Hi Jonas, I want our own pneumatic quarter-turn actuator for the small ball and butterfly valves. Most of them go to one big builder of water-treatment skids, who opens the price again every autumn, and the bought-in actuator is where our margin goes. Plan for 10,000 a year and 30 euros each for parts and assembly. It's double-acting: air turns it both ways, clockwise to shut. I need 10 N m at the valve on 6 bar. Their air is filtered but runs anywhere from 2 to 8 bar. A 90° swing in about half a second is right, and each end must be adjustable by 5° either way.

It has to drop onto what they already use. Underneath that's ISO 5211 F04 (M5 on a 42 mm circle) with a 9 mm square stem standing 10 mm high, sometimes in line with the pipe and sometimes at 45°. On top it's VDI/VDE 3845 for the switch box: M5 on 80 x 30 mm and a 20 mm drive stub. On the side it's the same standard's valve face, with G1/8 ports 24 mm apart and M5 on 24 x 32 mm. The skids are tight, so keep within 140 mm long and 80 mm across, with the body no more than 80 mm high below the stub. Thin plastic pipe often carries the whole thing, so no more than 1.1 kg. The rooms are damp and get hosed down, at -20 to +80 °C.

We're a machine shop for valve parts. Any outside tooling must pay for itself within two years. Assembly is two fitters at a bench with hand tools and a small arbor press, so it shouldn't be possible to put it together wrongly without noticing.

## Design

**What the valve and the air ask for**

The valve needs 10 N m at 6 bar. I allow a quarter for friction in seals, guides and teeth, so the pistons must give at least 13.3 N m. Strength is judged at 8 bar, with the full force against a stop. The envelope is 140 x 80 x 80 mm plus the stub.

**Design decisions**

1. **Two opposed pistons turn one pinion.** A single piston on the same 9 mm pitch radius would need 13.3 / 0.009 = 1,480 N, which is a 56 mm bore at 6 bar. With 14 mm above and below it for the shaft's seats, the body is 84 mm high, over the limit. Two racks also load the shaft with a pure couple. A scotch yoke gives double torque at the ends of the swing, but its stroke is 18 mm against 14.1 mm, and it adds pins and rollers to buy and fit. The price rules it out.

2. **The bore is 42 mm and the pitch circle 18 mm.** Each piston gives 1,385 mm² x 0.6 MPa = 831 N. Two of them on 9 mm give 15.0 N m, or about 11.2 N m after losses; at 8 bar it is 20 N m before losses. A 24 mm pitch circle with a bore of about 35 mm would also do the torque. But each piston needs its stroke twice in length, once to travel and once for its rack to pass the shaft, so the actuator grows by 4 x 4.7 mm to about 144 mm. Only about 3 mm would be left behind the rack's teeth. Here there are up to 9 mm.

3. **Twelve module 1.5 teeth, shifted by +0.3.** Unshifted, a 12-tooth pinion is undercut. Its tips measure 21.3 mm and pass the 22 mm lower seat, so the shaft goes in from below in one piece. If one rack tooth takes all 1,108 N at its tip, the root sees 1,108 x 3 / (23 x 3.3² / 6) = 80 MPa. The notch at the root comes on top and must be worked out before release.

4. **Rack and piston are one aluminium die casting.** A steel rack screwed to a turned head would be stronger, but it adds a piece, a joint and an alignment to each of 20,000 pistons a year. The 30 euros decide for the casting. Both pistons are the same part, turned by 180°.

5. **Each piston is guided at two places.** An acetal band runs on the head and an acetal pad behind the rack, 39.6 mm apart. The pad is loaded most when closing starts at 8 bar: (1,108 x 9 + 403 x 44.7) / 39.6 = 0.71 kN, or 4.2 MPa on 14 x 12 mm.

6. **The stops act on the shaft, from the side.** Screws through the end caps would add a head, nut and washer at each end, 2 x 10.8 mm, and make the length 146 mm. Instead, two M6 screws meet a stainless cam above the pinion. One turn is 1 mm on a lever of about 8 mm, so 5° takes about 0.7 of a turn. The shortest lever is 7.2 mm, so a screw sees at most 20 / 0.0072 = 2.8 kN. It has about 6 mm of thread in the housing.

7. **The cam sits on the pinion's own teeth.** They are turned down to 18 mm there, so one hobbing makes both gear and spline. A flat lets the cam on in one position only.

8. **Plain acetal bearings carry the shaft.** The upper bush takes about 2.3 kN of a stop's thrust, which is 17 MPa on 14.9 x 8.9 mm. This lasts as long as the air is on, so creep is to be worked out for 80 °C and tested. Its flange is also the thrust face over the cam. Air between the pistons pushes the shaft down, because the lower seat is larger: 0.8 x (380 - 133) = 198 N. The circlip and the outer thrust washer take that.

9. **The body is a length of aluminium extrusion.** The section less the bore, (46 x 70 - 1,385) x 105 mm, is about 0.52 kg in aluminium and 1.5 kg in steel, which is over the mass limit by itself. A flat side would leave 2 mm beside the bore; a round bulge of 49 mm leaves 3.5 mm. The length of 105 mm keeps 1 mm of metal between the upper cap bolts' holes and the accessory holes. At 100 mm they would meet.

10. **The valve face is a separate plate.** At port height the housing's wall is under 6 mm, too thin for a G1/8 thread 7.5 mm deep. A thick pad along the whole extrusion would save two O-rings and two screws, but about 55 g of it would do nothing, and another valve face would need another housing die. I accept the extra joint.

11. **Air ways without pipes.** Port 2 leads through one hole into the space between the pistons and opens the valve. Port 4 feeds a 3.2 mm channel along the housing, and notches in the caps take the air into both end spaces. A stroke fills about 39 cm³. In half a second through a 3 mm hole, that is 11 m/s.

12. **One cap fits both ends, either way up.** Two crossed notches reach all four corners, so one end always meets the channel. This saves a die and removes a way to assemble it wrongly.

**Making**

- Housing and air plate: 6063-T6, extruded, sawn, machined and anodised.
- Caps and pistons: A380, die-cast. The caps are milled on the joint face and powder coated; the pistons are turned on the head and drilled.
- Shaft: 11SMnPb30, turned, broached, milled, hobbed and nickel plated. This is cheaper to cut than stainless.
- Cam: 304, investment cast around a plain hole, then broached.
- Bearings, bands, pads and thrust washer: moulded acetal. The ring bearings are split so that they spring into place.
- Bought: stainless screws, nuts and washers, one stainless circlip and ten NBR O-rings. The piston rings are squeezed by only 13 % to keep friction low at 2 bar.

There are no cables. The user's 5/2 valve screws on the plate.

**Assembly and service**

1. Grease the bore, seats and teeth. Fit the lower bearing and both O-rings to the shaft.
2. Lay the housing on its top. Push the upper bearing in from below, then lay the cam on its flange through the bore.
3. Push the shaft in from below. It goes home only if the cam is timed.
4. Fit the thrust washer, support washer and circlip.
5. Fit seal, band and pad to each piston. Set the shaft's slot 60° past open and push both pistons in together.
6. Turn the slot along the bore: both rims must lie 3.9 mm inside the end faces. One tooth wrong shows as 4.7 mm.
7. Fit the stop screws, caps and air plate. Set both ends with the air off, check them under air and test for leaks.

For new piston seals, take out the stop screws and the caps, and turn the shaft past open until the racks run free.

**Check against the brief**

- 10 N m at 6 bar: 15.0 N m before friction, about 11.2 N m expected; to be tested.
- 2 to 8 bar: 5 N m before friction at 2 bar; starting there is to be tested. A valve that needs the full 10 N m will not turn at 2 bar. Before release the buyer must say how much torque the valves need there, or whether the skids can always keep 6 bar; until friction is measured, I can't promise 10 N m on less. At 8 bar the rack's fatigue life is open.
- 90°, each end ±5°: met. At full overtravel the pistons still clear the caps by 0.7 mm.
- Half a second: to be tested with the user's valve.
- Size: met, 124.7 mm long, 70.2 mm across (71 mm with a stop screw set fully out), body 70 mm high.
- Mass: met, 965 g of the 1.1 kg allowed.
- Valve, switch-box and air-valve interfaces: met, with M5 on 42, 80 x 30 and 24 x 32 mm, G1/8 ports 24 mm apart and a 20 mm stub. An eight-pointed socket, 10.7 mm deep, takes the 9 mm square stem, 10 mm high, straight or at 45°.
- -20 to +80 °C: NBR suits it, and so does acetal, except that the upper bush's creep is unsettled; to be tested.
- Damp and hosing: to be tested. The circlip sits in the open, where one of plain spring steel would rust first. If it broke while the actuator is off its valve, air could drive the shaft out, so it is a stainless one, at a slightly higher price.
- Hand assembly, with mistakes noticed: met. The cam's flat and the rim check cover the timing. If the shaft is half a turn wrong, the stop screws do not go in to their length.
- 10,000 a year: not shown. The processes suit it, but machine hours and the two fitters' time per actuator must be worked out.
- 30 euros, and tooling paid back in two years: not costed; I need prices for pieces, dies and assembly before release.

Weak spots that stay open:

- The cast rack arm sees reversed load. From the arm's bending alone I estimate 88 MPa in its worst notch at 8 bar, close to the alloy's fatigue strength, so long cycling at 8 bar needs a life test. Before that, the arm needs more depth and so a larger bore, since the roots of the tooth gaps are almost fully round already, and the buyer must say how many swings to expect.
- Without air, only seal friction holds the valve. I must ask the buyer whether it may drift; if not, it needs a lock or a return spring.

design.py (build123d, millimetres) builds the pieces and their assembly, and ends with product, the parts list, where each made piece names the folder of its shop programs. Its other words: bodies: what moves as one, the first standing still; joins: how the copies of a body hold; joints: a tree, each at 0 in the pose drawn; flexible: thin and springy; stops: copies that meet at the end of a range; couples: gears, screws, belts and cables; order: each copy with the way it comes from, and how far; show: about six seconds of the product at work; stands: false if it is held, hung or bolted down; mounted: what a wall, door or bench holds; part_of: the larger machine; yearly: how many are made in a year; spec: the ratings, loads, sizes and flows of such a product; drives: what moves each axis.

FILE: design.py
"""Double-acting rack-and-pinion quarter-turn actuator, 10 N m class, drawn in the open position."""
import math

from build123d import *


# Threads: major diameter, pitch, tap drill
M5 = (5, 0.8, 4.2)
M6 = (6, 1, 5)
G18 = (9.728, 0.907, 8.8)  # G1/8, ISO 228
M5_CLEAR = 5.5
SINK = 0.2  # countersink beyond a thread's major diameter
EDGE = 0.3  # broken edges
LEAD, LEAD_ANGLE = 1, 30  # lead-in wherever a seal enters a bore

# Housing
LENGTH = 124.7  # over the caps
BODY_W, BODY_H, BODY_R = 46, 70, 2
BODY_L = 105  # leaves a wall between the upper cap bolts' holes and the accessory holes
AXIS_Z = BODY_H / 2
BULGE_D, END_EDGE = 49, 0.2
BORE, BORE_LEAD = 42, 1.25  # no hole breaks into the bore where a piston seal runs or passes
BOLT_X, BOLT_Z = 34, 58  # cap bolt pattern
BOLT_THREAD, BOLT_DRILL = 7.8, 9
TOP_X, TOP_Y = 30, 80  # accessory holes, VDI/VDE 3845
FLANGE_PCD = 42  # valve flange, ISO 5211 F04
FIX_THREAD, FIX_DRILL = 8, 9.5  # depth of the M5 holes in the standard faces
LOWER_SEAT, UPPER_SEAT = 22, 13  # the shaft's seals run in them
BUSH_SEAT, BUSH_SEAT_TOP = 17, 64.6  # for the upper bearing
POCKET_D, POCKET_H = 31, 8  # room for the cam in the roof of the bore
RECESS_D, RECESS_RIM = 18.6, 19.4  # for the outer thrust washer, with its chamfer
RECESS_DEPTH = 1.3

# Air ways
PORT_Z, PORT_PITCH = 47, 24  # VDI/VDE 3845 (NAMUR) G1/8 valve face
PORT_THREAD, PORT_DRILL = 7.5, 9  # G1/8 port of ISO 16030
VALVE_Y, VALVE_Z, VALVE_DRILL = 24, 32, 9.25  # valve fixing holes, VDI/VDE 3845
AIR_D = 3
MIDDLE_Z, MIDDLE_DEPTH = 49, 11  # hole from port 2 into the middle chamber
CHANNEL_D, CHANNEL_X, CHANNEL_Z = 3.2, 18.25, 54  # from port 4 along the wall to both caps
FEED_Z = 53  # hole from port 4 into the channel
NOTCH_X, NOTCH_W, NOTCH_DEPTH = 17, 5, 2.7  # in the cap's face, from the channel's mouth into the dome

# Air plate
PLATE_FACE = 35  # from the shaft's axis
PLATE_T = PLATE_FACE - BODY_W / 2
PLATE_L, PLATE_H, PLATE_SLOPE, PLATE_R = 62, 40, 3, 0.4
RELIEF_D = 50  # clears the bulge
WELL_Z, WELL_D, WELL_DEPTH = 51, 7, 3.5  # opens each port to the back
PLATE_SEAL, PLATE_SEAL_DEPTH = (8, 1.5), 1.15  # O-rings are (bore, cord)
PLATE_SCREW_Y, PLATE_SCREW_Z, PLATE_SCREW_L = 48, 60.5, 14
PLATE_GRIP, PLATE_CBORE = 6, 9.5
PLATE_THREAD, PLATE_DRILL = 9.5, 11

# Gearing
MODULE, TEETH, SHIFT, PRESSURE = 1.5, 12, 0.3, 20
ADDENDUM, TIP_ROOM = 0.8 * MODULE, 0.2 * MODULE  # short pinion teeth leave the rack shallow gaps with round roots
PINION_PLAY, RACK_PLAY = 0.05, 0.15  # backlash taken off each
PITCH_R = MODULE * TEETH / 2
TIP_R = PITCH_R + MODULE * SHIFT + ADDENDUM
ROOT_R = PITCH_R + MODULE * (SHIFT - 1.25)
ROOT_FILLET, RACK_FILLET = 0.38 * MODULE, 0.6 * MODULE
RACK_PITCH = math.pi * MODULE
RACK_LINE = PITCH_R + MODULE * SHIFT
RACK_TIP, RACK_ROOT = RACK_LINE - MODULE, TIP_R + TIP_ROOM
RACK_HALF = RACK_PITCH / 4 - RACK_PLAY / 2  # of a tooth, on the rack's line
RACK_TEETH, RACK_W = 5, 24
SWING = 90
TRAVEL = math.radians(PITCH_R)  # of a piston, for one degree of the shaft
STROKE = SWING * TRAVEL

# Stops
STOP_Z, STOP_PITCH = 51, 16
STOP_OUT = 10.7  # heads past the bulge
STOP_L, STOP_THREAD = 20, 14
M6_AF, M6_HEAD, M6_NUT = 10, 4, 5.2
STOP_HEAD_X = BULGE_D / 2 + STOP_OUT - M6_HEAD
STOP_WASHER = (6.4, 12, 1.6)  # washers are (bore, outside, thickness); ISO 7089, sunk in its spot face
SPOT_D, SPOT_DEPTH = 12.5, 1
NUT_TURN = 360 * (STOP_HEAD_X - BODY_W / 2 + SPOT_DEPTH - STOP_WASHER[2] - M6_NUT) / M6[1]  # back to the screw's head
# The ring is tight on the thread's root and has an eighth more volume than its room, so the washer forces it into the thread
STOP_SEAL, STOP_SEAL_D, STOP_SEAL_DEPTH = (4.5, 1.8), 8.4, 1.3
STOP_SEAL_FITTED = (5.35, 1.7)  # stretched to the thread's pitch diameter
CAM_D, CAM_BACK_D, CAM_T, CAM_CORNER = 30, 21.6, 6, 0.5
CAM_HEEL, CAM_RELIEF = 7.2, 15  # each stop face begins this far out, so that it keeps its lever at any setting
CAM_FACE = STOP_HEAD_X - STOP_L  # both stop faces, from the shaft's axis
CAM_Z = STOP_Z - CAM_T / 2
STOP_IN, STOP_OFF = 1.8, 24  # a screw's travel: in to the cam's round side, and right out of the housing
SPLINE_MINOR, SPLINE_MAJOR, SPLINE_SLOT = 15.7, 18.3, 2.85  # takes the pinion's cut-down teeth
SPLINE_LEAD = 0.8
MASTER_R, MASTER_PLAY, MASTER_ANGLE = 7.6, 0.1, 225  # one flat times the cam; it lies opposite the lobe, so that three teeth share each stop's force

# Plain bearings
THRUST = (13, 18, 1.5)
BRIM_D, BRIM_T, BRIM_R = 21.5, 1, 0.25  # the upper bearing's flange is the thrust washer over the cam, and passes the lower seat
END_PLAY = 0.4  # pocket and recess are both cut from the faced base; the air holds the shaft down on its circlip
POCKET_Z = CAM_Z + CAM_T + END_PLAY + BRIM_T
RING_PLAY, RING_SPLIT, RING_ROOM = 0.2, 1.2, 0.2  # off the diameter; gap; along the groove
LOWER_BEARING_W, BEARING_WALL = 4, 1
UPPER_BEARING_W, BUSH_DRAFT, JOURNAL_PLAY = 10, 0.5, 0.1  # takes the stop screws' thrust
BAND_W, BAND_WALL = 4, 1.5

# Pinion shaft; heights from the base
SHAFT_TOP = 90
SHAFT_FOOT = 0.8  # stays inside the base at any stack of washers and circlip
SOCKET_AF, SOCKET_D, SOCKET_DEPTH = 9, 12.2, 10.7  # eight points, for the 9 mm square of ISO 5211
SOCKET_PLAY = 0.04  # middle of H11
PILOT_D, PILOT_DEPTH = 9.5, 16  # with room for the broach's chips
LAND_PLAY = 0.4  # steel stays clear of the seats
LOWER_D, UPPER_D = LOWER_SEAT - LAND_PLAY, UPPER_SEAT - LAND_PLAY
LOWER_TOP, NECK_D, NECK_R, TEETH_Z = 11.5, 15, 1, 24  # the neck lets the hob run out
GAPS_Z = TEETH_Z - 0.7  # the tooth gaps run on through the neck's fillet, where the racks' tips pass
SPLINE_D, SPLINE_TOP = 18, CAM_Z + CAM_T - 0.2
JOURNAL_D, JOURNAL_TOP = BUSH_SEAT - 2 * BEARING_WALL - JOURNAL_PLAY, 63.6
LOWER_SEAL, LOWER_SEAL_Z = (19, 1.8), 2.6
UPPER_SEAL, UPPER_SEAL_Z = (10, 1.8), 65.7  # 13.7 outside when fitted: it passes cam and bearing freely
SEAL_GROOVE, SEAL_GLAND = 2.4, 1.45  # width, and depth from the seat
LOWER_BEARING_Z = 6.1
UPPER_TOP = 69.8
COLLAR_D, COLLAR_TOP, CONE_TOP = 12, 73.9, 75.1
STUB_D, STUB_CHAMFER, PRONG_CHAMFER = 10.9, 0.8, 0.4
FLATS_AF, FLATS_L, SLOT_W, SLOT_DEPTH = 9, 10, 4, 4  # drive for a switch box, VDI/VDE 3845
DRIVE_PLAY = 0.06  # off the flats and on the slot: middle of h11, after plating
FLATS_CUT, SLOT_CUT = FLATS_AF - DRIVE_PLAY, SLOT_W + DRIVE_PLAY
STUB_THREAD, STUB_DRILL = 12, 14  # M6
SUPPORT = (12.06, 18, 1)  # DIN 988
SUPPORT_Z = BODY_H - RECESS_DEPTH + THRUST[2]
CLIP_Z = SUPPORT_Z + SUPPORT[2]
CLIP_GROOVE_D, CLIP_GROOVE_W = 11.5, 1.1  # DIN 471, 12 x 1
CLIP_T, CLIP_BACK, CLIP_LUG, CLIP_LUG_W, CLIP_GAP, CLIP_EYE = 1, 1.8, 3.3, 3.4, 3.3, 1.7
SHAFT_CHAMFER = 0.5

# Piston, from its inner face
FACE_SHUT = 20  # inner face from the shaft's axis, valve shut; leaves room for 5 degrees of overtravel
FACE_OPEN = FACE_SHUT + STROKE
HEAD_D, HEAD_L, WEB_T = BORE - 0.6, 14.5, 3.5
CAST_RIM = HEAD_D / 2 + 0.6  # radius of the head as cast
HEAD_LEAD, HEAD_LEAD_ANGLE = 1.5, 15
PISTON_SEAL, PISTON_SEAL_Y, PISTON_GROOVE, PISTON_GLAND = (36.5, 2.65), 3, 3.5, 2.3
PISTON_SEAL_FITTED = (BORE - PISTON_GLAND - PISTON_SEAL[1], PISTON_SEAL[1])  # stretched to lie midway between root and bore, which squeeze it by an eighth
BAND_Y = 8.5
HOLLOW_D, HUB_D, HUB_BORE, HUB_END = 32, 15, 10, 22.5  # the hub is also the lathe's grip
HUB_FLAT = 4  # in the hub's bore, opposite the rack; a gripper's peg clocks the piston by it
ARM_L = FACE_OPEN + RACK_PITCH / 2 + RACK_HALF + (RACK_ROOT - RACK_LINE) * math.tan(math.radians(PRESSURE))
ARM_R = 20.1  # the arm is solid behind its teeth, and its back follows the bore: 50 MPa of bending at 8 bar
GUSSET, GUSSET_R = 3.6, 2.2  # three ribs run at 45 degrees from the last tooth to so far past the axis, just clear of the pinion
CORE_W, CORE_PITCH, CORE_L, CORE_FLOOR = 6, 11.2, 8, 14  # the two pockets between those ribs
FLUTES, FLUTE_W, FLUTE_PITCH, FLUTE_Y, FLUTE_L, FLUTE_FLOOR = 2, 2.6, 7, 13, 14, 17  # keep the thickest place in the back sound
SEAT_X, RAMP_ANGLE, RAMP_R = 18.6, 30, 3  # flat for the pad, and the ramp from it up to the back
PAD_Y, PAD_L, PAD_W, PAD_R = 29, 14, 12, 1.5
PEG_D, PEG_PRESS, PEG_L, PEG_PITCH, PEG_DRILL = 3, 0.1, 2.5, 7, 3  # the pad's two pegs are pressed into drilled holes
DRAFT, CORE_DRAFT, PIN_DRAFT, CAST_R = 1.5, 3, 5, 1

# End cap, from its joint face
CAP_L = (LENGTH - BODY_L) / 2
FLANGE_T = 4.5
FLANGE_EDGE, DOME_R, DOME_BLEND = 0.5, 4, 0.6
DOME_WALL, DOME_INNER_R, RIB_BLEND = 4, 2, 0.6  # the cap bears 1740 N at 8 bar, with 80 MPa at the dome's foot
CAP_SEAL, CAP_GROOVE_W, CAP_GROOVE_DEPTH = (53, 1.5), 1.9, 1.15
LOOP_W, LOOP_H, LOOP_D, LOOP_CORNER, LOOP_BLEND = 42.4, 47, 45.5, 4.5, 6  # the groove's middle line, round bore and channel
LUGS, LUG_W, LUG_T, LUG_L, LUG_D = 4, 2.5, 4, 2.4, BORE - 0.1  # ribs that centre the cap in the bore
BOLT_L = 12

# Bought fasteners
M5_AF, M5_HEAD = 8, 3.5  # ISO 4017
WASHER_FACE, TIP_CHAMFER = 0.3, 0.6
M5_BLEND, M6_BLEND = 0.2, 0.4  # under the heads
BEARING_SHARE = 0.94  # of the width across flats: where a hexagon's chamfer begins
BOLT_WASHER = (5.3, 9, 1)  # ISO 7092
SOCKET_HEAD_D, SOCKET_HEAD_H, SOCKET_KEY = 8.5, 5, 4  # ISO 4762 M5

ON_BASE = (Align.CENTER, Align.CENTER, Align.MIN)
HANGING = (Align.CENTER, Align.CENTER, Align.MAX)


def slope(degrees):
    return math.tan(math.radians(degrees))


def corners(shape, *points):
    """The corners of a sketch that lie at these points."""
    return [shape.vertices().sort_by_distance((*p, 0))[0] for p in points]


def tapped_hole(thread, depth, drilled):
    """A countersunk, tapped hole at each current location."""
    CounterSinkHole(thread[0] / 2, thread[0] / 2 + SINK, depth, 90)
    Hole(thread[2] / 2, drilled)


def lead_in(d, length=LEAD):
    """The cone that eases a seal into a bore, at each current location."""
    Cone(d / 2, d / 2 + length * slope(LEAD_ANGLE), length, align=HANGING, mode=Mode.SUBTRACT)


def groove(root_d, outer_d, start, width):
    """A turned groove, in the current half section (radius, length)."""
    with Locations((root_d / 2, start)):
        Rectangle((outer_d - root_d) / 2 + 1, width, align=Align.MIN, mode=Mode.SUBTRACT)


# The housing's faces, each with its normal outward
TOP = Plane.XY.offset(BODY_H)
BASE = Plane((0, 0, 0), x_dir=(1, 0, 0), z_dir=(0, 0, -1))
FRONT = Plane((0, -BODY_L / 2, AXIS_Z), x_dir=(1, 0, 0), z_dir=(0, -1, 0))
REAR = Plane((0, BODY_L / 2, AXIS_Z), x_dir=(-1, 0, 0), z_dir=(0, 1, 0))
AIR_SIDE = Plane((BODY_W / 2, 0, 0), x_dir=(0, 1, 0), z_dir=(1, 0, 0))
STOP_SIDE = Plane((-BODY_W / 2, 0, 0), x_dir=(0, -1, 0), z_dir=(-1, 0, 0))


def make_housing():
    with BuildPart() as housing:
        # The extruded section, with its end edges broken
        with BuildSketch(FRONT):
            RectangleRounded(BODY_W, BODY_H, BODY_R)
        extrude(amount=-BODY_L)
        chamfer(housing.edges().filter_by(Axis.Y, reverse=True), END_EDGE)
        with BuildSketch(Plane.YZ.shift_origin((0, 0, AXIS_Z))) as bulge:
            Rectangle(BODY_L, BULGE_D / 2, align=(Align.CENTER, Align.MIN))
            chamfer(bulge.vertices().group_by(Axis.Y)[-1], END_EDGE)
        revolve(axis=Axis((0, 0, AXIS_Z), (0, 1, 0)))
        with BuildSketch(FRONT):
            Circle(BORE / 2)
            with Locations((CHANNEL_X, CHANNEL_Z - AXIS_Z)):
                Circle(CHANNEL_D / 2)
        extrude(amount=-BODY_L, mode=Mode.SUBTRACT)
        # Ends
        with Locations(FRONT, REAR):
            lead_in(BORE, BORE_LEAD)
            with GridLocations(BOLT_X, BOLT_Z, 2, 2):
                tapped_hole(M5, BOLT_THREAD, BOLT_DRILL)
        # Shaft seats, cam pocket and valve flange
        with Locations(BASE):
            Hole(LOWER_SEAT / 2, AXIS_Z)
            Hole(UPPER_SEAT / 2, BODY_H)
            lead_in(LOWER_SEAT)
            with PolarLocations(FLANGE_PCD / 2, 4, 45):
                tapped_hole(M5, FIX_THREAD, FIX_DRILL)
        with Locations(BASE.offset(-POCKET_Z)):
            Cylinder(POCKET_D / 2, POCKET_H, align=ON_BASE, mode=Mode.SUBTRACT)
            CounterSinkHole(BUSH_SEAT / 2, BUSH_SEAT / 2 + EDGE, BUSH_SEAT_TOP - POCKET_Z, 2 * LEAD_ANGLE)
        with Locations(BASE.offset(-BUSH_SEAT_TOP)):
            lead_in(UPPER_SEAT)
        # Top face
        with Locations(TOP):
            Hole(RECESS_D / 2, RECESS_DEPTH)
            Cone(RECESS_D / 2, RECESS_RIM / 2, (RECESS_RIM - RECESS_D) / 2, align=HANGING, mode=Mode.SUBTRACT)
            with GridLocations(TOP_X, TOP_Y, 2, 2):
                tapped_hole(M5, FIX_THREAD, FIX_DRILL)
        # Stop screws, each with a spot face and a seal recess
        with Locations(STOP_SIDE * Pos(0, STOP_Z)):
            with GridLocations(STOP_PITCH, 0, 2, 1):
                Hole(SPOT_D / 2, SPOT_DEPTH)
                Hole(M6[0] / 2, STOP_THREAD)
                with Locations((0, 0, -SPOT_DEPTH)):
                    CounterSinkHole(STOP_SEAL_D / 2, STOP_SEAL_D / 2 + EDGE, STOP_SEAL_DEPTH, 90)
        # Under the air plate
        with Locations(AIR_SIDE):
            with Locations((-PORT_PITCH / 2, MIDDLE_Z)):
                Hole(AIR_D / 2, MIDDLE_DEPTH)
            with Locations((PORT_PITCH / 2, FEED_Z)):
                Hole(AIR_D / 2, BODY_W / 2 - CHANNEL_X)
            with Locations((-PLATE_SCREW_Y / 2, PLATE_SCREW_Z), (PLATE_SCREW_Y / 2, PLATE_SCREW_Z)):
                tapped_hole(M5, PLATE_THREAD, PLATE_DRILL)
    return housing.part


def plate_section():
    """The air plate's extruded section; the origin lies on its back, level with the ports."""
    back = PLATE_H / 2 + PLATE_T * slope(PLATE_SLOPE)
    with BuildSketch() as section:
        Polygon((0, -back), (PLATE_T, -PLATE_H / 2), (PLATE_T, PLATE_H / 2), (0, back), align=None)
        with Locations((-BODY_W / 2, AXIS_Z - PORT_Z)):
            Circle(RELIEF_D / 2, mode=Mode.SUBTRACT)
        fillet([v for v in section.vertices() if abs(v.Y) >= PLATE_H / 2 - 0.01], PLATE_R)
    return section.sketch


def make_air_plate():
    face = Plane((PLATE_T, 0, 0), x_dir=(0, 1, 0), z_dir=(1, 0, 0))
    back = Plane((0, 0, WELL_Z - PORT_Z), x_dir=(0, -1, 0), z_dir=(-1, 0, 0))
    with BuildPart() as plate:
        extrude(Plane.XZ * plate_section(), PLATE_L / 2, both=True)
        with Locations(face):
            with GridLocations(PORT_PITCH, 0, 2, 1):
                tapped_hole(G18, PORT_THREAD, PORT_DRILL)
            with GridLocations(VALVE_Y, VALVE_Z, 2, 2):
                tapped_hole(M5, FIX_THREAD, VALVE_DRILL)
        with Locations(face * Pos(0, PLATE_SCREW_Z - PORT_Z)):
            with GridLocations(PLATE_SCREW_Y, 0, 2, 1):
                CounterBoreHole(M5_CLEAR / 2, PLATE_CBORE / 2, PLATE_T - PLATE_GRIP, PLATE_T)
        with Locations(back):
            with GridLocations(PORT_PITCH, 0, 2, 1):
                CounterBoreHole(WELL_D / 2, PLATE_SEAL[0] / 2 + PLATE_SEAL[1], PLATE_SEAL_DEPTH, WELL_DEPTH)
    return plate.part


def cap_ribs():
    """Ribs in the dome, which stand out past the joint face."""
    with BuildPart() as ribs:
        with BuildSketch(Plane.XY.offset(-LUG_L)):
            with PolarLocations(LUG_D / 2, LUGS):
                SlotOverall(2 * LUG_T, LUG_W)
        extrude(amount=CAP_L + LUG_L, taper=-CORE_DRAFT)
    return ribs.part


def cap_lugs(spigot):
    """The ribs' ends, as a broken spigot with this outline (radius, z)."""
    with BuildPart() as lugs:
        with BuildSketch(Plane.XZ):
            Polygon((0, -LUG_L), *spigot, (0, 0), align=None)
        revolve(axis=Axis.Z)
        add(cap_ribs(), mode=Mode.INTERSECT)
    return lugs.part


def dome_room():
    floor = CAP_L - DOME_WALL
    with BuildPart() as room:
        with BuildSketch(Plane.XZ) as half:
            corner = (BORE / 2 - floor * slope(CORE_DRAFT), floor)
            Polygon((0, 0), (BORE / 2, 0), corner, (0, floor), align=None)
            fillet(corners(half, corner), DOME_INNER_R)
        revolve(axis=Axis.Z)
        add(cap_ribs(), mode=Mode.SUBTRACT)
        fillet([edge for edge in room.edges(Select.NEW) if edge.center().Z > EDGE], RIB_BLEND)
    return room.part


def seal_loop(grow=0):
    """What the cap's seal encloses, up to its middle line or so much further out."""
    with BuildSketch() as loop:
        RectangleRounded(LOOP_W + 2 * grow, LOOP_H + 2 * grow, LOOP_CORNER + grow)
        Circle(LOOP_D / 2 + grow)
        fillet(loop.vertices().filter_by_position(Axis.Y, -LOOP_D / 4, LOOP_D / 4).filter_by(lambda v: abs(v.Y) > 1), LOOP_BLEND - grow)
    return loop.sketch


def air_notches():
    """One notch in each corner, so that one of them meets the channel whichever way the cap goes on."""
    end = Vector(NOTCH_X, CHANNEL_Z - AXIS_Z)
    with BuildPart() as notches:
        with BuildSketch():
            for side in (-1, 1):
                SlotCenterPoint((0, 0), (side * end.X, end.Y), NOTCH_W)
        extrude(amount=NOTCH_DEPTH, taper=PIN_DRAFT)
        fillet(notches.edges().group_by(Axis.Z)[-1], CAST_R)
    return notches.part


def make_end_cap():
    """The joint face is z = 0 and the dome points up. One cap serves both ends, either way up."""
    with BuildPart() as cap:
        with BuildSketch():
            RectangleRounded(BODY_W, BODY_H, BODY_R)
        extrude(amount=FLANGE_T, taper=DRAFT)
        fillet(cap.edges().group_by(Axis.Z)[-1], FLANGE_EDGE)
        with BuildSketch(Plane.XZ) as dome:
            crown = (BULGE_D / 2 - CAP_L * slope(DRAFT), CAP_L)
            Polygon((0, 0), (BULGE_D / 2, 0), crown, (0, CAP_L), align=None)
            fillet(corners(dome, crown), DOME_R)
        revolve(axis=Axis.Z)
        foot = cap.edges().filter_by(GeomType.CIRCLE).filter_by_position(Axis.Z, FLANGE_T - 0.001, FLANGE_T + 0.001)
        fillet([edge for edge in foot if edge.radius > BORE / 2], DOME_BLEND)
        add(dome_room(), mode=Mode.SUBTRACT)
        add(air_notches(), mode=Mode.SUBTRACT)
        with BuildSketch():
            add(seal_loop(CAP_GROOVE_W / 2))
            add(seal_loop(-CAP_GROOVE_W / 2), mode=Mode.SUBTRACT)
        extrude(amount=CAP_GROOVE_DEPTH, mode=Mode.SUBTRACT)
        add(cap_lugs([(LUG_D / 2 - EDGE, -LUG_L), (LUG_D / 2, EDGE - LUG_L), (LUG_D / 2, 0)]))
        with Locations((0, 0, FLANGE_T)):
            with GridLocations(BOLT_X, BOLT_Z, 2, 2):
                Hole(M5_CLEAR / 2, FLANGE_T)
    return cap.part


def tooth_gaps():
    """The gaps between the pinion's involute teeth; one tooth is centred on +x."""
    base = PITCH_R * math.cos(math.radians(PRESSURE))
    thick = MODULE * (math.pi / 2 + 2 * SHIFT * slope(PRESSURE)) - PINION_PLAY

    def flank(r):
        roll = math.acos(min(base / r, 1))
        half = thick / (2 * PITCH_R) + slope(PRESSURE) - math.radians(PRESSURE) - math.tan(roll) + roll
        return r * math.cos(half), r * math.sin(half)

    points = [flank(base + (TIP_R + 0.1 - base) * (k / 6) ** 2) for k in range(7)]
    foot = flank(ROOT_R - 0.5)
    with BuildSketch() as tooth:
        with BuildLine():
            Line(foot, points[0])
            Spline(*points)
            mirror(about=Plane.XZ)
            for x, y in (foot, points[-1]):
                Line((x, y), (x, -y))
        make_face()
    with BuildSketch() as pinion:
        Circle(ROOT_R)
        with PolarLocations(0, TEETH):
            add(tooth.sketch)
        fillet([v for v in pinion.vertices() if math.hypot(v.X, v.Y) < ROOT_R + 0.01], ROOT_FILLET)
    with BuildSketch() as gaps:
        Circle(TIP_R + 0.05)
        add(pinion.sketch, mode=Mode.SUBTRACT)
    return gaps.sketch


def socket_section():
    """Two squares, 45 degrees apart, with their corners taken off."""
    with BuildSketch() as star:
        for turn in (0, 45):
            Rectangle(SOCKET_AF + SOCKET_PLAY, SOCKET_AF + SOCKET_PLAY, rotation=turn)
        RegularPolygon(SOCKET_D / 2, 8, major_radius=False, rotation=22.5, mode=Mode.INTERSECT)
    return star.sketch


# The shaft's outline (radius, height) from the foot up, and its grooves (root diameter, outside, start, width)
SHAFT_OUTLINE = [
    (LOWER_D / 2 - SHAFT_CHAMFER, SHAFT_FOOT), (LOWER_D / 2, SHAFT_FOOT + SHAFT_CHAMFER),
    (LOWER_D / 2, LOWER_TOP - SHAFT_CHAMFER), (LOWER_D / 2 - SHAFT_CHAMFER, LOWER_TOP),
    (NECK_D / 2, LOWER_TOP), (NECK_D / 2, TEETH_Z), (TIP_R, TEETH_Z), (TIP_R, CAM_Z),
    (SPLINE_D / 2, CAM_Z), (SPLINE_D / 2, SPLINE_TOP - SHAFT_CHAMFER), (SPLINE_D / 2 - SHAFT_CHAMFER, SPLINE_TOP),
    (JOURNAL_D / 2, SPLINE_TOP), (JOURNAL_D / 2, JOURNAL_TOP), (UPPER_D / 2, JOURNAL_TOP + (JOURNAL_D - UPPER_D) / 2),
    (UPPER_D / 2, UPPER_TOP - (UPPER_D - COLLAR_D)), (COLLAR_D / 2, UPPER_TOP),
    (COLLAR_D / 2, COLLAR_TOP), (STUB_D / 2, CONE_TOP), (STUB_D / 2, SHAFT_TOP - STUB_CHAMFER), (STUB_D / 2 - STUB_CHAMFER, SHAFT_TOP)]
SHAFT_GROOVES = {
    "lower seal": (LOWER_SEAT - 2 * SEAL_GLAND, LOWER_D, LOWER_SEAL_Z, SEAL_GROOVE),
    "lower bearing": (LOWER_SEAT - 2 * BEARING_WALL, LOWER_D, LOWER_BEARING_Z, LOWER_BEARING_W + RING_ROOM),
    "upper seal": (UPPER_SEAT - 2 * SEAL_GLAND, UPPER_D, UPPER_SEAL_Z, SEAL_GROOVE),
    "circlip": (CLIP_GROOVE_D, COLLAR_D, CLIP_Z, CLIP_GROOVE_W)}


def make_pinion_shaft():
    with BuildPart() as shaft:
        with BuildSketch(Plane.XZ) as half:
            Polygon((0, SHAFT_FOOT), *SHAFT_OUTLINE, (0, SHAFT_TOP), align=None)
            fillet(corners(half, (NECK_D / 2, LOWER_TOP), (NECK_D / 2, TEETH_Z)), NECK_R)
            for sizes in SHAFT_GROOVES.values():
                groove(*sizes)
        revolve(axis=Axis.Z)
        # Tooth gaps run through the pinion and the cam's seat
        extrude(Plane.XY.offset(GAPS_Z) * tooth_gaps(), SPLINE_TOP - GAPS_Z, dir=(0, 0, 1), mode=Mode.SUBTRACT)
        # Timing flat for the cam
        with BuildSketch(Plane.XY.offset(CAM_Z)):
            with PolarLocations(MASTER_R, 1, MASTER_ANGLE):
                Rectangle(TIP_R, SPLINE_D, align=(Align.MIN, Align.CENTER))
        extrude(amount=CAM_T, mode=Mode.SUBTRACT)
        # Socket for the valve's stem
        with Locations(BASE.offset(-SHAFT_FOOT)):
            CounterSinkHole(PILOT_D / 2, SOCKET_D / 2 + SINK, PILOT_DEPTH, 120)
        extrude(Plane.XY.offset(SHAFT_FOOT) * socket_section(), SOCKET_DEPTH, dir=(0, 0, 1), mode=Mode.SUBTRACT)
        # Accessory drive
        with Locations((0, 0, SHAFT_TOP)):
            tapped_hole(M6, STUB_THREAD, STUB_DRILL)
        with BuildSketch(Plane.XZ.shift_origin((0, 0, SHAFT_TOP))) as waste:
            Rectangle(COLLAR_D, 2 * FLATS_L)
            Rectangle(FLATS_CUT, FLATS_L, align=(Align.CENTER, Align.MAX), mode=Mode.SUBTRACT)
            Rectangle(SLOT_CUT, SLOT_DEPTH, align=(Align.CENTER, Align.MAX))
            chamfer(corners(waste, *[(side * w / 2, 0) for w in (FLATS_CUT, SLOT_CUT) for side in (-1, 1)]), PRONG_CHAMFER)
        extrude(amount=COLLAR_D / 2, both=True, mode=Mode.SUBTRACT)
    return shaft.part


def spline_section():
    """Its flat lets the cam on in one position only."""
    with BuildSketch() as spline:
        Circle(SPLINE_MINOR / 2)
        with PolarLocations(0, TEETH // 2, angular_range=180):
            Rectangle(SPLINE_MAJOR, SPLINE_SLOT)
        with PolarLocations(MASTER_R + MASTER_PLAY, 1, MASTER_ANGLE):
            Rectangle(TIP_R, SPLINE_D, align=(Align.MIN, Align.CENTER), mode=Mode.SUBTRACT)
    return spline.sketch


def cam_blank(bore):
    """The face towards -x ends the opening swing, the one towards -y the closing swing. The cam is the same either way up."""
    toe = math.sqrt(CAM_D**2 / 4 - CAM_FACE**2)
    lobe = [(-CAM_FACE, CAM_D), (-CAM_FACE, CAM_HEEL), (CAM_HEEL * slope(CAM_RELIEF) - CAM_FACE, 0)]
    with BuildPart() as blank:
        with BuildSketch() as outline:
            Polygon(*lobe, *[(y, x) for x, y in lobe[::-1]], (CAM_D, CAM_D), align=None)
            Circle(CAM_D / 2, mode=Mode.INTERSECT)
            Circle(CAM_BACK_D / 2)
            fillet(corners(outline, (-CAM_FACE, toe), (toe, -CAM_FACE)), CAM_CORNER)
            fillet(corners(outline, (-CAM_BACK_D / 2, CAM_HEEL / 2), (CAM_HEEL / 2, -CAM_BACK_D / 2)), 2 * CAST_R)
        extrude(amount=CAM_T)
        with Locations(BASE, Plane.XY.offset(CAM_T)):
            CounterSinkHole(bore / 2, SPLINE_MINOR / 2 + SPLINE_LEAD, CAM_T, 90)
    return blank.part


def make_stop_cam():
    with BuildPart() as cam:
        add(cam_blank(2 * MASTER_R))
        extrude(spline_section(), CAM_T, dir=(0, 0, 1), mode=Mode.SUBTRACT)
    return cam.part


def inner_face(x):
    """The piston's inner face falls away from the die's parting, at the rack's root, by its draft."""
    return abs(x - RACK_ROOT) * slope(DRAFT)


def piston_front():
    """All that lies before the piston's inner face, seen along the shaft."""
    with BuildSketch() as front:
        Polygon((-BORE, -BORE), (BORE, -BORE), *[(x, inner_face(x)) for x in (BORE, RACK_ROOT, -BORE)], align=None)
    return front.sketch


def rack_arm():
    """A toothed bar with a round back, stepped down at its tip for the pad, and a gusset at its root."""
    flank, teeth = slope(PRESSURE), []
    for k in range(RACK_TEETH):
        y = (k - 0.5) * RACK_PITCH - FACE_OPEN
        teeth += [(x, y + side * (RACK_HALF + (x - RACK_LINE) * flank)) for x, side in ((RACK_ROOT, -1), (RACK_TIP, -1), (RACK_TIP, 1), (RACK_ROOT, 1))]
    # The last flank runs on until it meets the gusset
    run = -(GUSSET + sum(teeth[-1])) / (1 + flank)
    teeth[-1] = (RACK_ROOT + run, teeth[-1][1] + run * flank)
    tip = (SEAT_X, -ARM_L + (SEAT_X - RACK_ROOT) * slope(CORE_DRAFT))
    ramp_foot = (SEAT_X, PAD_L / 2 + CAST_R - PAD_Y)
    ramp_top = (CAST_RIM, ramp_foot[1] + (CAST_RIM - SEAT_X) / slope(RAMP_ANGLE))
    edge = [(x, RACK_W / 2 - abs(x - RACK_ROOT) * slope(CORE_DRAFT)) for x in (-CAST_RIM, RACK_ROOT, CAST_RIM)]
    toe = -GUSSET - WEB_T / 2 - EDGE
    foot = inner_face(toe)
    with BuildPart() as arm:
        with BuildSketch() as side:
            Polygon(tip, ramp_foot, ramp_top, (CAST_RIM, WEB_T / 2), (-GUSSET - WEB_T / 2, WEB_T / 2), *teeth[::-1], align=None)
            fillet(corners(side, teeth[-1]), GUSSET_R)
            fillet(corners(side, *[p for p in teeth[1:-1] if p[0] == RACK_ROOT]), RACK_FILLET)
            fillet(corners(side, *[p for p in teeth if p[0] == RACK_TIP]), ROOT_FILLET / 2)
            fillet(corners(side, ramp_foot), RAMP_R)
        extrude(amount=RACK_W, both=True)
        with BuildSketch(Plane.XZ) as section:
            Polygon(*[(x, -z) for x, z in edge], *edge[::-1], align=None)
            Circle(ARM_R, mode=Mode.INTERSECT)
            fillet(section.vertices().filter_by_position(Axis.X, RACK_ROOT + 1, ARM_R - 1), CAST_R)
        extrude(amount=ARM_L + 1, both=True, mode=Mode.INTERSECT)
        # The root is blended on to a foot that lies within the head
        with BuildSketch(Plane.XZ.offset(-foot)):
            Circle(CAST_RIM - 0.1)
            with Locations((toe, 0)):
                Rectangle(BORE, 2 * BORE, align=(Align.MIN, Align.CENTER), mode=Mode.INTERSECT)
        extrude(amount=foot - WEB_T / 2)
        fillet(arm.faces().filter_by(Plane.XZ).sort_by(Axis.Y)[-2].inner_wires()[0].edges(), CAST_R)
    return arm.part


PISTON_GROOVES = {
    "seal": (BORE - 2 * PISTON_GLAND, HEAD_D, PISTON_SEAL_Y, PISTON_GROOVE),
    "guide band": (BORE - 2 * BAND_WALL, HEAD_D, BAND_Y, BAND_W + RING_ROOM)}
NOSE_R = HEAD_D / 2 - HEAD_LEAD * slope(HEAD_LEAD_ANGLE)  # where the head's lead-in starts
SEAT = Plane((SEAT_X, 0, 0), x_dir=(0, -1, 0), z_dir=(1, 0, 0))


def gusset_cores():
    """The two pockets that the die leaves between the gusset's ribs."""
    deep = CORE_FLOOR + GUSSET + 1
    grow = 2 * deep * slope(DRAFT)
    with BuildPart() as cores:
        with BuildSketch(Plane((CORE_FLOOR - deep, 0, 0), x_dir=(0, -1, 0), z_dir=(1, 0, 0))):
            with GridLocations(0, CORE_PITCH, 1, 2):
                RectangleRounded(CORE_L + grow, CORE_W + grow, 2.5 * CAST_R, align=(Align.MIN, Align.CENTER))
        extrude(amount=deep, taper=DRAFT)
        fillet(cores.edges().group_by(Axis.X)[-1], 1.5 * CAST_R)
    return cores.part


def back_flutes():
    with BuildPart() as flutes:
        with BuildSketch(SEAT.offset(ARM_R - SEAT_X)):
            with Locations((FLUTE_Y, 0)):
                with GridLocations(0, FLUTE_PITCH, 1, FLUTES):
                    SlotOverall(FLUTE_L, FLUTE_W)
        extrude(amount=FLUTE_FLOOR - ARM_R, taper=PIN_DRAFT)
        fillet(flutes.edges().group_by(Axis.X)[0], 0.8 * CAST_R)
    return flutes.part


def hub_core():
    with BuildPart() as core:
        with BuildSketch(Plane.XZ.offset(-HUB_END)) as mouth:
            Circle(HUB_BORE / 2)
            with Locations((-HUB_FLAT, 0)):
                Rectangle(HUB_BORE, HUB_BORE, align=(Align.MAX, Align.CENTER), mode=Mode.SUBTRACT)
            fillet(mouth.vertices().group_by(Axis.X)[0], 3 * CAST_R)
        extrude(amount=HUB_END - WEB_T, taper=CORE_DRAFT)
        fillet(core.edges().group_by(Axis.Y)[0], 1.5 * CAST_R)
    return core.part


def piston_blank():
    """Before the head is turned. The axis is y, the inner face y = 0; the rack lies at +x and reaches towards -y."""
    hollow = [(HOLLOW_D / 2 - (HEAD_L - WEB_T) * slope(CORE_DRAFT), WEB_T), (HUB_D / 2 + (HUB_END - WEB_T) * slope(DRAFT), WEB_T)]
    with BuildPart() as blank:
        with BuildSketch() as head:
            Polygon((0, 0), (CAST_RIM, 0), (CAST_RIM, HEAD_L), (HOLLOW_D / 2, HEAD_L), *hollow, (HUB_D / 2, HUB_END), (0, HUB_END), align=None)
            fillet(corners(head, *hollow), 1.5 * CAST_R)
        revolve(axis=Axis.Y)
        extrude(piston_front(), BORE, both=True, mode=Mode.SUBTRACT)
        add(rack_arm())
        add([hub_core(), gusset_cores(), back_flutes()], mode=Mode.SUBTRACT)
    return blank.part


def make_piston():
    with BuildPart() as piston:
        add(piston_blank())
        # Lead-in, lands and grooves
        with BuildSketch():
            Polygon((0, -BORE), (NOSE_R, -BORE), (NOSE_R, 0), (HEAD_D / 2, HEAD_LEAD), (HEAD_D / 2, HEAD_L - EDGE),
                    (HEAD_D / 2 - 2 * EDGE, HEAD_L + EDGE), (HUB_D, BORE), (0, BORE), align=None)
            for sizes in PISTON_GROOVES.values():
                groove(*sizes)
        revolve(axis=Axis.Y, mode=Mode.INTERSECT)
        with Locations(SEAT * Pos(X=PAD_Y)):
            with GridLocations(0, PEG_PITCH, 1, 2):
                CounterSinkHole(PEG_D / 2, PEG_D / 2 + EDGE, PEG_DRILL, 90)
    return piston.part


def make_rack_pad():
    """Lies on the arm's flat at z = 0, held by its pegs; its crown runs on the bore."""
    with BuildPart() as pad:
        with BuildSketch():
            RectangleRounded(PAD_L, PAD_W, PAD_R)
        extrude(amount=BORE / 2 - SEAT_X, taper=DRAFT)
        with Locations((0, 0, -SEAT_X)):
            Cylinder((BORE - RING_PLAY) / 2, 2 * PAD_L, rotation=(0, 90, 0), mode=Mode.INTERSECT)
        with GridLocations(0, PEG_PITCH, 1, 2):
            Cylinder((PEG_D + PEG_PRESS) / 2, PEG_L, align=HANGING)
        chamfer(pad.edges().group_by(Axis.Z)[0], EDGE)
    return pad.part


def split_ring(seat, wall, width):
    """A bearing ring, split at -x so that it springs into its groove."""
    with BuildPart() as ring:
        with BuildSketch():
            Circle((seat - RING_PLAY) / 2)
            Circle(seat / 2 - wall, mode=Mode.SUBTRACT)
            Rectangle(seat, RING_SPLIT, align=(Align.MAX, Align.CENTER), mode=Mode.SUBTRACT)
        extrude(amount=width)
    return ring.part


def make_lower_bearing():
    return split_ring(LOWER_SEAT, BEARING_WALL, LOWER_BEARING_W)


def make_upper_bearing():
    """A flanged bush, split at -x, which springs into its seat in the housing; the flange's underside is z = 0.
    Both faces lean the same way for the mould, so the wall is even, and the seat draws it straight."""
    def wall(z, inward=0):
        return BUSH_SEAT / 2 - inward + (UPPER_BEARING_W / 2 - z) * slope(BUSH_DRAFT), z

    foot, tip = wall(0, BEARING_WALL), wall(UPPER_BEARING_W)
    with BuildPart() as bush:
        with BuildSketch(Plane.XZ) as half:
            Polygon(foot, (BRIM_D / 2, 0), (BRIM_D / 2, BRIM_T), wall(BRIM_T), tip, wall(UPPER_BEARING_W, BEARING_WALL), align=None)
            chamfer(corners(half, foot, tip), EDGE)
            fillet(corners(half, wall(BRIM_T)), BRIM_R)
        revolve(axis=Axis.Z)
        Box(BRIM_D, RING_SPLIT, UPPER_BEARING_W, align=(Align.MAX, Align.CENTER, Align.MIN), mode=Mode.SUBTRACT)
    return bush.part


def make_guide_band():
    return split_ring(BORE, BAND_WALL, BAND_W)


def make_washer(bore, outside, thickness):
    with BuildPart() as washer:
        with BuildSketch():
            Circle(outside / 2)
            Circle(bore / 2, mode=Mode.SUBTRACT)
        extrude(amount=thickness)
    return washer.part


def make_thrust_washer():
    return make_washer(*THRUST)


def make_o_ring(bore, cord):
    """Drawn round; its groove squeezes it."""
    with BuildPart() as ring:
        Torus((bore + cord) / 2, cord / 2)
    return ring.part


def make_cap_seal():
    """An O-ring, drawn as it lies in the cap's groove, which squeezes it."""
    path = seal_loop().wire()
    with BuildPart() as ring:
        with BuildSketch(Plane(path @ 0, z_dir=path % 0)):
            Circle(CAP_SEAL[1] / 2)
        sweep(path=path)
    return ring.part


def hexagon(flats, height):
    """A head or nut, with its corners chamfered at 30 degrees."""
    corner, face = flats / math.sqrt(3), BEARING_SHARE * flats / 2
    rim = corner + EDGE
    drop = (rim - face) * slope(30)
    with BuildPart() as head:
        with BuildSketch():
            RegularPolygon(corner, 6)
        extrude(amount=height)
        with BuildSketch(Plane.XZ):
            Polygon((0, 0), (face, 0), (rim, drop), (rim, height - drop), (face, height), (0, height), align=None)
        revolve(axis=Axis.Z, mode=Mode.INTERSECT)
    return head.part


def make_hexagon_bolt(d, length, flats, head, blend):
    with BuildPart() as bolt:
        Cylinder(d / 2, length, align=HANGING)
        chamfer(bolt.edges().sort_by(Axis.Z)[0], TIP_CHAMFER)
        Cylinder(BEARING_SHARE * flats / 2 - WASHER_FACE / 2, WASHER_FACE, align=ON_BASE)
        fillet(bolt.faces().filter_by(Plane.XY).sort_by(Axis.Z)[1].inner_wires()[0].edges(), blend)
        with Locations((0, 0, WASHER_FACE)):
            add(hexagon(flats, head - WASHER_FACE))
    return bolt.part


def make_lock_nut():
    with BuildPart() as nut:
        add(hexagon(M6_AF, M6_NUT))
        Hole(M6[0] / 2)
        chamfer(nut.edges(Select.LAST).filter_by(GeomType.CIRCLE), M6_BLEND)
    return nut.part


def make_plate_screw():
    with BuildPart() as screw:
        Cylinder(M5[0] / 2, PLATE_SCREW_L, align=HANGING)
        Cylinder(SOCKET_HEAD_D / 2, SOCKET_HEAD_H, align=ON_BASE)
        rims = screw.edges().filter_by(GeomType.CIRCLE).sort_by(Axis.Z)
        chamfer([rims[0], rims[-1]], TIP_CHAMFER)
        with BuildSketch(Plane.XY.offset(SOCKET_HEAD_H)):
            RegularPolygon(SOCKET_KEY / 2, 6, major_radius=False)
        extrude(amount=-SOCKET_HEAD_H / 2, mode=Mode.SUBTRACT)
    return screw.part


def make_circlip():
    """Sprung into its groove, with the gap at -y."""
    inner, across = CLIP_GROOVE_D / 2, (CLIP_GAP + CLIP_LUG_W) / 2
    down = math.sqrt((inner + CLIP_LUG - CLIP_EYE) ** 2 - across**2)
    with BuildPart() as clip:
        with BuildSketch() as flat:
            with Locations((0, 0.2 * CLIP_BACK)):
                Circle(inner + 0.8 * CLIP_BACK)
            with Locations((-across, -0.6 * inner), (across, -0.6 * inner)):
                Rectangle(CLIP_LUG_W, inner + CLIP_LUG, align=(Align.CENTER, Align.MAX))
            Circle(inner + CLIP_LUG, mode=Mode.INTERSECT)
            Circle(inner, mode=Mode.SUBTRACT)
            Rectangle(CLIP_GAP, inner + 2 * CLIP_LUG, align=(Align.CENTER, Align.MAX), mode=Mode.SUBTRACT)
            fillet(flat.vertices(), 0.15 * CLIP_BACK)
            with Locations((-across, -down), (across, -down)):
                Circle(CLIP_EYE / 2, mode=Mode.SUBTRACT)
        extrude(amount=CLIP_T)
    return clip.part

if __name__ == "__main__":
    cap, cap_seal, piston, pad, band = make_end_cap(), make_cap_seal(), make_piston(), make_rack_pad(), make_guide_band()
    bolt, bolt_washer, plate_screw = make_hexagon_bolt(M5[0], BOLT_L, M5_AF, M5_HEAD, M5_BLEND), make_washer(*BOLT_WASHER), make_plate_screw()
    stop_screw, nut, stop_washer = make_hexagon_bolt(M6[0], STOP_L, M6_AF, M6_HEAD, M6_BLEND), make_lock_nut(), make_washer(*STOP_WASHER)
    piston_seal, stop_seal, plate_seal = (make_o_ring(*sizes) for sizes in (PISTON_SEAL_FITTED, STOP_SEAL_FITTED, PLATE_SEAL))

    # The first of each pair is the front one
    ends = [FRONT.location, REAR.location]
    bolts = [end * place * Pos(Z=FLANGE_T) for end in ends for place in GridLocations(BOLT_X, BOLT_Z, 2, 2)]
    pistons = [Rot(Z=turn) * Pos(0, FACE_OPEN, AXIS_Z) for turn in (180, 0)]
    stops = [STOP_SIDE.location * Pos(side * STOP_PITCH / 2, STOP_Z, -SPOT_DEPTH) * Rot(Z=90) for side in (1, -1)]
    along_bore = Rot(X=-90)

    assembly = Compound(children=[
        Location() * make_housing(),  # Housing-1
        *[end * cap for end in ends],  # End cap
        *[end * Pos(Z=CAP_GROOVE_DEPTH / 2) * cap_seal for end in ends],  # Cap seal
        *[place * bolt_washer for place in bolts],  # Bolt washer
        *[place * Pos(Z=BOLT_WASHER[2]) * bolt for place in bolts],  # Cap bolt
        Pos(BODY_W / 2, 0, PORT_Z) * make_air_plate(),  # Air plate-1
        *[AIR_SIDE.location * Pos(side * PORT_PITCH / 2, WELL_Z, PLATE_SEAL_DEPTH / 2) * plate_seal for side in (-1, 1)],  # Plate seal
        *[AIR_SIDE.location * Pos(side * PLATE_SCREW_Y / 2, PLATE_SCREW_Z, PLATE_GRIP) * plate_screw for side in (-1, 1)],  # Plate screw
        *[place * Pos(Z=-STOP_SEAL_DEPTH / 2) * stop_seal for place in stops],  # Stop seal
        *[place * stop_washer for place in stops],  # Stop washer
        *[place * Pos(Z=STOP_WASHER[2]) * nut for place in stops],  # Lock nut
        *[place * Pos(Z=STOP_HEAD_X - BODY_W / 2 + SPOT_DEPTH) * stop_screw for place in stops],  # Stop screw
        Location() * make_pinion_shaft(),  # Pinion shaft-1
        Pos(Z=LOWER_SEAL_Z + SEAL_GROOVE / 2) * make_o_ring(*LOWER_SEAL),  # Lower seal-1
        Pos(Z=LOWER_BEARING_Z + RING_ROOM / 2) * make_lower_bearing(),  # Lower bearing-1
        Pos(Z=POCKET_Z - BRIM_T) * make_upper_bearing(),  # Upper bearing-1
        Pos(Z=UPPER_SEAL_Z + SEAL_GROOVE / 2) * make_o_ring(*UPPER_SEAL),  # Upper seal-1
        Pos(Z=CAM_Z) * make_stop_cam(),  # Stop cam-1
        Pos(Z=BODY_H - RECESS_DEPTH) * make_thrust_washer(),  # Thrust washer-1
        Pos(Z=SUPPORT_Z) * make_washer(*SUPPORT),  # Support washer-1
        Pos(Z=CLIP_Z) * Rot(Z=90) * make_circlip(),  # Circlip-1
        *[place * piston for place in pistons],  # Piston
        *[place * Pos(Y=PISTON_SEAL_Y + PISTON_GROOVE / 2) * along_bore * piston_seal for place in pistons],  # Piston seal
        *[place * Pos(Y=BAND_Y + RING_ROOM / 2) * along_bore * band for place in pistons],  # Guide band
        *[place * SEAT.location * Pos(X=PAD_Y) * pad for place in pistons],  # Rack pad
    ])


def copies(name, numbers):
    return [f"{name}-{k}" for k in numbers]


def o_ring(sizes):
    return {"bought": f"ORING {sizes[0]}x{sizes[1]}", "material": "rubber NBR", "finish": "black rubber"}


def fitted_o_ring(sizes, how, grams):
    return {**o_ring(sizes), "bought": f"O-ring {sizes[0]} x {sizes[1]} NBR, {how}", "grams": grams}


def stainless(name):
    return {"bought": name, "material": "stainless steel 304", "finish": "stainless steel"}


def acetal(folder, **more):
    return {"folder": folder, "material": "acetal (POM)", "finish": "#8c8c8c plastic", **more}


def adjuster(k, end, side):
    """To set an end of the swing: move clear of it, let the air off, slacken the nut, turn the screw, and lock the nut again.
    0.7 of a turn in takes 5 degrees off the swing, and 0.8 of a turn out adds 5."""
    thread = {"type": "screw", "at": [-STOP_HEAD_X, side * STOP_PITCH / 2, STOP_Z], "axis": [-1, 0, 0], "pitch": M6[1]}
    return [{"name": f"set {end}", "on": "frame", "moves": f"{end} stop", **thread, "range": [-360 * STOP_IN / M6[1], 360 * STOP_OFF / M6[1]], "comes_out": True,
             "after": {"swing": -SWING / 2, f"unlock {end}": NUT_TURN}, "holds_by": [f"Lock nut-{k}", f"Stop washer-{k}"]},
            {"name": f"unlock {end}", "on": f"{end} stop", "moves": f"{end} nut", **thread, "range": [0, NUT_TURN]}]


PAIR, FRONT_FOUR, REAR_FOUR = (1, 2), (1, 2, 3, 4), (5, 6, 7, 8)
PISTON_AREA = math.pi * BORE**2 / 4
PORT_2, PORT_4 = ([PLATE_FACE - 1, side * PORT_PITCH / 2, PORT_Z] for side in (-1, 1))

# Supply: filtered air at 2 to 8 bar from the user's 5/2 valve; there are no cables, boards or sensors.
# Port 2 fills the middle chamber and opens the valve (anticlockwise); port 4 fills both end chambers and shuts it.
product = {
    "name": "Double-acting pneumatic quarter-turn actuator, 10 N m, F04",
    "yearly": 10000,
    "part_of": "process valve",
    "stands": False,
    "mounted": ["Housing-1"],
    "pieces": {
        "Housing": {"folder": "housing", "material": "aluminium 6063-T6", "finish": "anodised aluminium",
                    "threads": [{"male": False, "d": M6[0], "pitch": M6[1], "from": [-BODY_W / 2 + SPOT_DEPTH + STOP_SEAL_DEPTH, side * STOP_PITCH / 2, STOP_Z],
                                 "to": [-POCKET_D / 2, side * STOP_PITCH / 2, STOP_Z]} for side in (-1, 1)]},
        "Air plate": {"folder": "air_plate", "material": "aluminium 6063-T6", "finish": "anodised aluminium"},
        "End cap": {"folder": "end_cap", "material": "aluminium A380", "finish": "#989898 paint"},  # EN AC-46100
        "Piston": {"folder": "piston", "material": "aluminium A380", "finish": "aluminium"},  # EN AC-46100
        "Pinion shaft": {"folder": "pinion_shaft", "material": "free-cutting steel 11SMnPb30", "finish": "nickel"},
        "Stop cam": {"folder": "stop_cam", "material": "stainless steel 304", "finish": "stainless steel"},  # casting grade 1.4308
        "Lower bearing": acetal("lower_bearing", flexible=True),
        "Upper bearing": acetal("upper_bearing", flexible=True),
        "Guide band": acetal("guide_band", flexible=True),
        "Rack pad": acetal("rack_pad"),
        "Thrust washer": acetal("thrust_washer"),
        "Cap bolt": stainless(f"ISO4017 M5x{BOLT_L}"),
        "Bolt washer": {**stainless("small washer ISO 7092 M5, 5.3 x 9 x 1"), "grams": 0.33},
        "Stop screw": stainless(f"ISO4017 M6x{STOP_L}"),
        "Lock nut": stainless("ISO4032 M6"),
        "Stop washer": stainless("ISO7089 M6"),
        "Plate screw": stainless(f"ISO4762 M5x{PLATE_SCREW_L}"),
        "Support washer": {**stainless("shim ring 12 x 18 x 1, stainless, DIN 988"), "grams": 1.11},
        "Circlip": {**stainless("stainless shaft circlip DIN 471 12 x 1, groove 11.5 x 1.1"), "grams": 0.5, "flexible": True},  # spring grade 1.4122
        "Cap seal": fitted_o_ring(CAP_SEAL, "laid in a shaped groove", 0.38),
        "Piston seal": o_ring(PISTON_SEAL),
        "Lower seal": o_ring(LOWER_SEAL),
        "Upper seal": o_ring(UPPER_SEAL),
        "Stop seal": fitted_o_ring(STOP_SEAL, "stretched over an M6 thread", 0.06),
        "Plate seal": o_ring(PLATE_SEAL),
    },
    "bodies": {
        "frame": ["Housing-1", "Upper bearing-1"],
        # Rings and washers may creep round on the shaft
        "shaft": ["Pinion shaft-1", "Stop cam-1", "Lower seal-1", "Lower bearing-1", "Upper seal-1", "Thrust washer-1", "Support washer-1", "Circlip-1"],
        "front piston": ["Piston-1", "Piston seal-1", "Guide band-1", "Rack pad-1"],
        "rear piston": ["Piston-2", "Piston seal-2", "Guide band-2", "Rack pad-2"],
        "shut stop": ["Stop screw-1"],
        "open stop": ["Stop screw-2"],
        "shut nut": ["Lock nut-1"],
        "open nut": ["Lock nut-2"],
    },
    "joins": [
        *[[f"Rack pad-{k}", f"Piston-{k}", "press"] for k in PAIR],
    ],
    "joints": [
        # The range is that of the stops as set; the screws move each end by 5 degrees either way
        {"name": "swing", "type": "hinge", "on": "frame", "moves": "shaft", "at": [0, 0, AXIS_Z], "axis": [0, 0, 1], "range": [-SWING, 0]},
        {"name": "front stroke", "type": "slide", "on": "frame", "moves": "front piston", "at": [0, -FACE_OPEN, AXIS_Z], "axis": [0, -1, 0], "range": [-STROKE, 0]},
        {"name": "rear stroke", "type": "slide", "on": "frame", "moves": "rear piston", "at": [0, FACE_OPEN, AXIS_Z], "axis": [0, 1, 0], "range": [-STROKE, 0]},
        *adjuster(1, "shut", -1),
        *adjuster(2, "open", 1),
    ],
    "couples": [
        {"follows": "front stroke", "drive": "swing", "ratio": TRAVEL, "between": ["Piston-1", "Pinion shaft-1"]},
        {"follows": "rear stroke", "drive": "swing", "ratio": TRAVEL, "between": ["Piston-2", "Pinion shaft-1"]},
    ],
    "stops": [
        {"joint": "swing", "at": -SWING, "between": ["Stop cam-1", "Stop screw-1"]},
        {"joint": "swing", "at": 0, "between": ["Stop cam-1", "Stop screw-2"]},
    ],
    # Each piston gives its force at 6 bar (rated) and 8 bar (peak); together 15 and 20 N m before friction, which leaves 11.2 and 15 at the shaft.
    # The user's valve and throttles set the speed; half a second a stroke is taken
    "drives": [{"joint": joint, "by": ["Housing-1", piston], "rated": round(0.6 * PISTON_AREA), "peak": round(0.8 * PISTON_AREA), "speed": 28}
               for joint, piston in (("front stroke", "Piston-1"), ("rear stroke", "Piston-2"))],
    # Bore, seats, teeth and seals are greased for life; the grease is left out
    "order": [
        {"put": ["Housing-1"]},
        {"group": "shaft", "steps": [
            {"put": ["Pinion shaft-1"]},
            {"put": ["Lower bearing-1"], "from": [0, 0, -1], "travel": 15},
            {"put": ["Lower seal-1"], "from": [0, 0, -1], "travel": 8},
            {"put": ["Upper seal-1"], "from": [0, 0, 1], "travel": 28}]},
        # The housing lies on its top: the bearing goes in through the lower seat, the cam lies on its flange, and the shaft's cones centre the cam
        {"put": ["Upper bearing-1"], "from": [0, 0, -1], "travel": 70},
        {"put": ["Stop cam-1"], "path": [[0, 0, -15], [0, -70, 0]]},
        {"put": ["@shaft"], "from": [0, 0, -1], "travel": 95},
        {"put": ["Thrust washer-1"], "from": [0, 0, 1], "travel": 25},
        {"put": ["Support washer-1"], "from": [0, 0, 1], "travel": 25},
        {"put": ["Circlip-1"], "from": [0, 0, 1], "travel": 25},
        # The slot is set 60 degrees past open. Both pistons, held by their hubs, are then pushed in together and turn the shaft;
        # with the slot along the bore, each rim lies 3.9 below its end face
        *[step for k, way in ((1, -1), (2, 1)) for step in (
            {"group": f"piston {k}", "steps": [
                {"put": [f"Piston-{k}"]},
                {"put": [f"Piston seal-{k}"], "from": [0, way, 0], "travel": 22},
                {"put": [f"Guide band-{k}"], "from": [0, way, 0], "travel": 18},
                {"put": [f"Rack pad-{k}"], "from": [way, 0, 0], "travel": 10}]},
            {"put": [f"@piston {k}"], "from": [0, way, 0], "travel": 60})],
        *[step for k in PAIR for step in (
            {"group": f"stop {k}", "steps": [
                {"put": [f"Stop screw-{k}"]},
                *[{"put": [f"{name}-{k}"], "from": [1, 0, 0], "travel": 25} for name in ("Lock nut", "Stop washer", "Stop seal")]]},
            {"put": [f"@stop {k}"], "from": [-1, 0, 0], "travel": 20})],
        *[step for k, way, four in ((1, -1, FRONT_FOUR), (2, 1, REAR_FOUR)) for step in (
            {"group": f"cap {k}", "steps": [{"put": [f"End cap-{k}"]}, {"put": [f"Cap seal-{k}"], "from": [0, -way, 0], "travel": 8}]},
            {"put": [f"@cap {k}"], "from": [0, way, 0], "travel": 20},
            {"put": copies("Bolt washer", four), "from": [0, way, 0], "travel": 12},
            {"put": copies("Cap bolt", four), "from": [0, way, 0], "travel": 22})],
        {"group": "plate", "steps": [{"put": ["Air plate-1"]}, {"put": copies("Plate seal", PAIR), "from": [-1, 0, 0], "travel": 6}]},
        {"put": ["@plate"], "from": [1, 0, 0], "travel": 15},
        {"put": copies("Plate screw", PAIR), "from": [1, 0, 0], "travel": 24},
    ],
    "show": [
        {"move": {"swing": -SWING}, "seconds": 1.2}, {"move": {"swing": -SWING}, "seconds": 0.3},
        {"move": {"swing": 0}, "seconds": 1.2}, {"move": {"swing": 0}, "seconds": 0.3},
        {"move": {"swing": -SWING}, "seconds": 1.2}, {"move": {"swing": -SWING}, "seconds": 0.3},
        {"move": {"swing": 0}, "seconds": 1.2},
    ],
    "spec": {
        "size": [PLATE_FACE + BULGE_D / 2 + STOP_OUT, LENGTH, SHAFT_TOP],
        "grams": 965,
        "mates": [["Air plate-1", "G1/8"], ["Housing-1", f"PCD {FLANGE_PCD}"], ["Pinion shaft-1", "M6"]],
        "loads": [{"joint": "swing", "newton_metres": 15}, *[{"in": copy, "bar": 8} for copy in ("Housing-1", *copies("End cap", PAIR))]],
        "work": [{"drive": "rear stroke", "by": "fluid", "out": "swing", "travel": SWING, "newtons": 10000, "rated": round(2 * 0.6 * PISTON_AREA)}],
        "flows": [
            {"of": "air", "bar": 8, "in": PORT_2, "out": [0, -(FACE_SHUT - 4), AXIS_Z + 16], "bore": 2.5},
            {"of": "air", "bar": 8, "in": PORT_4, "out": [0, -(BODY_L / 2 + 3), AXIS_Z + 12], "bore": 2.5},
            {"of": "air", "bar": 8, "in": PORT_4, "out": [0, BODY_L / 2 + 3, AXIS_Z + 12], "bore": 2.5},
        ],
    },
}
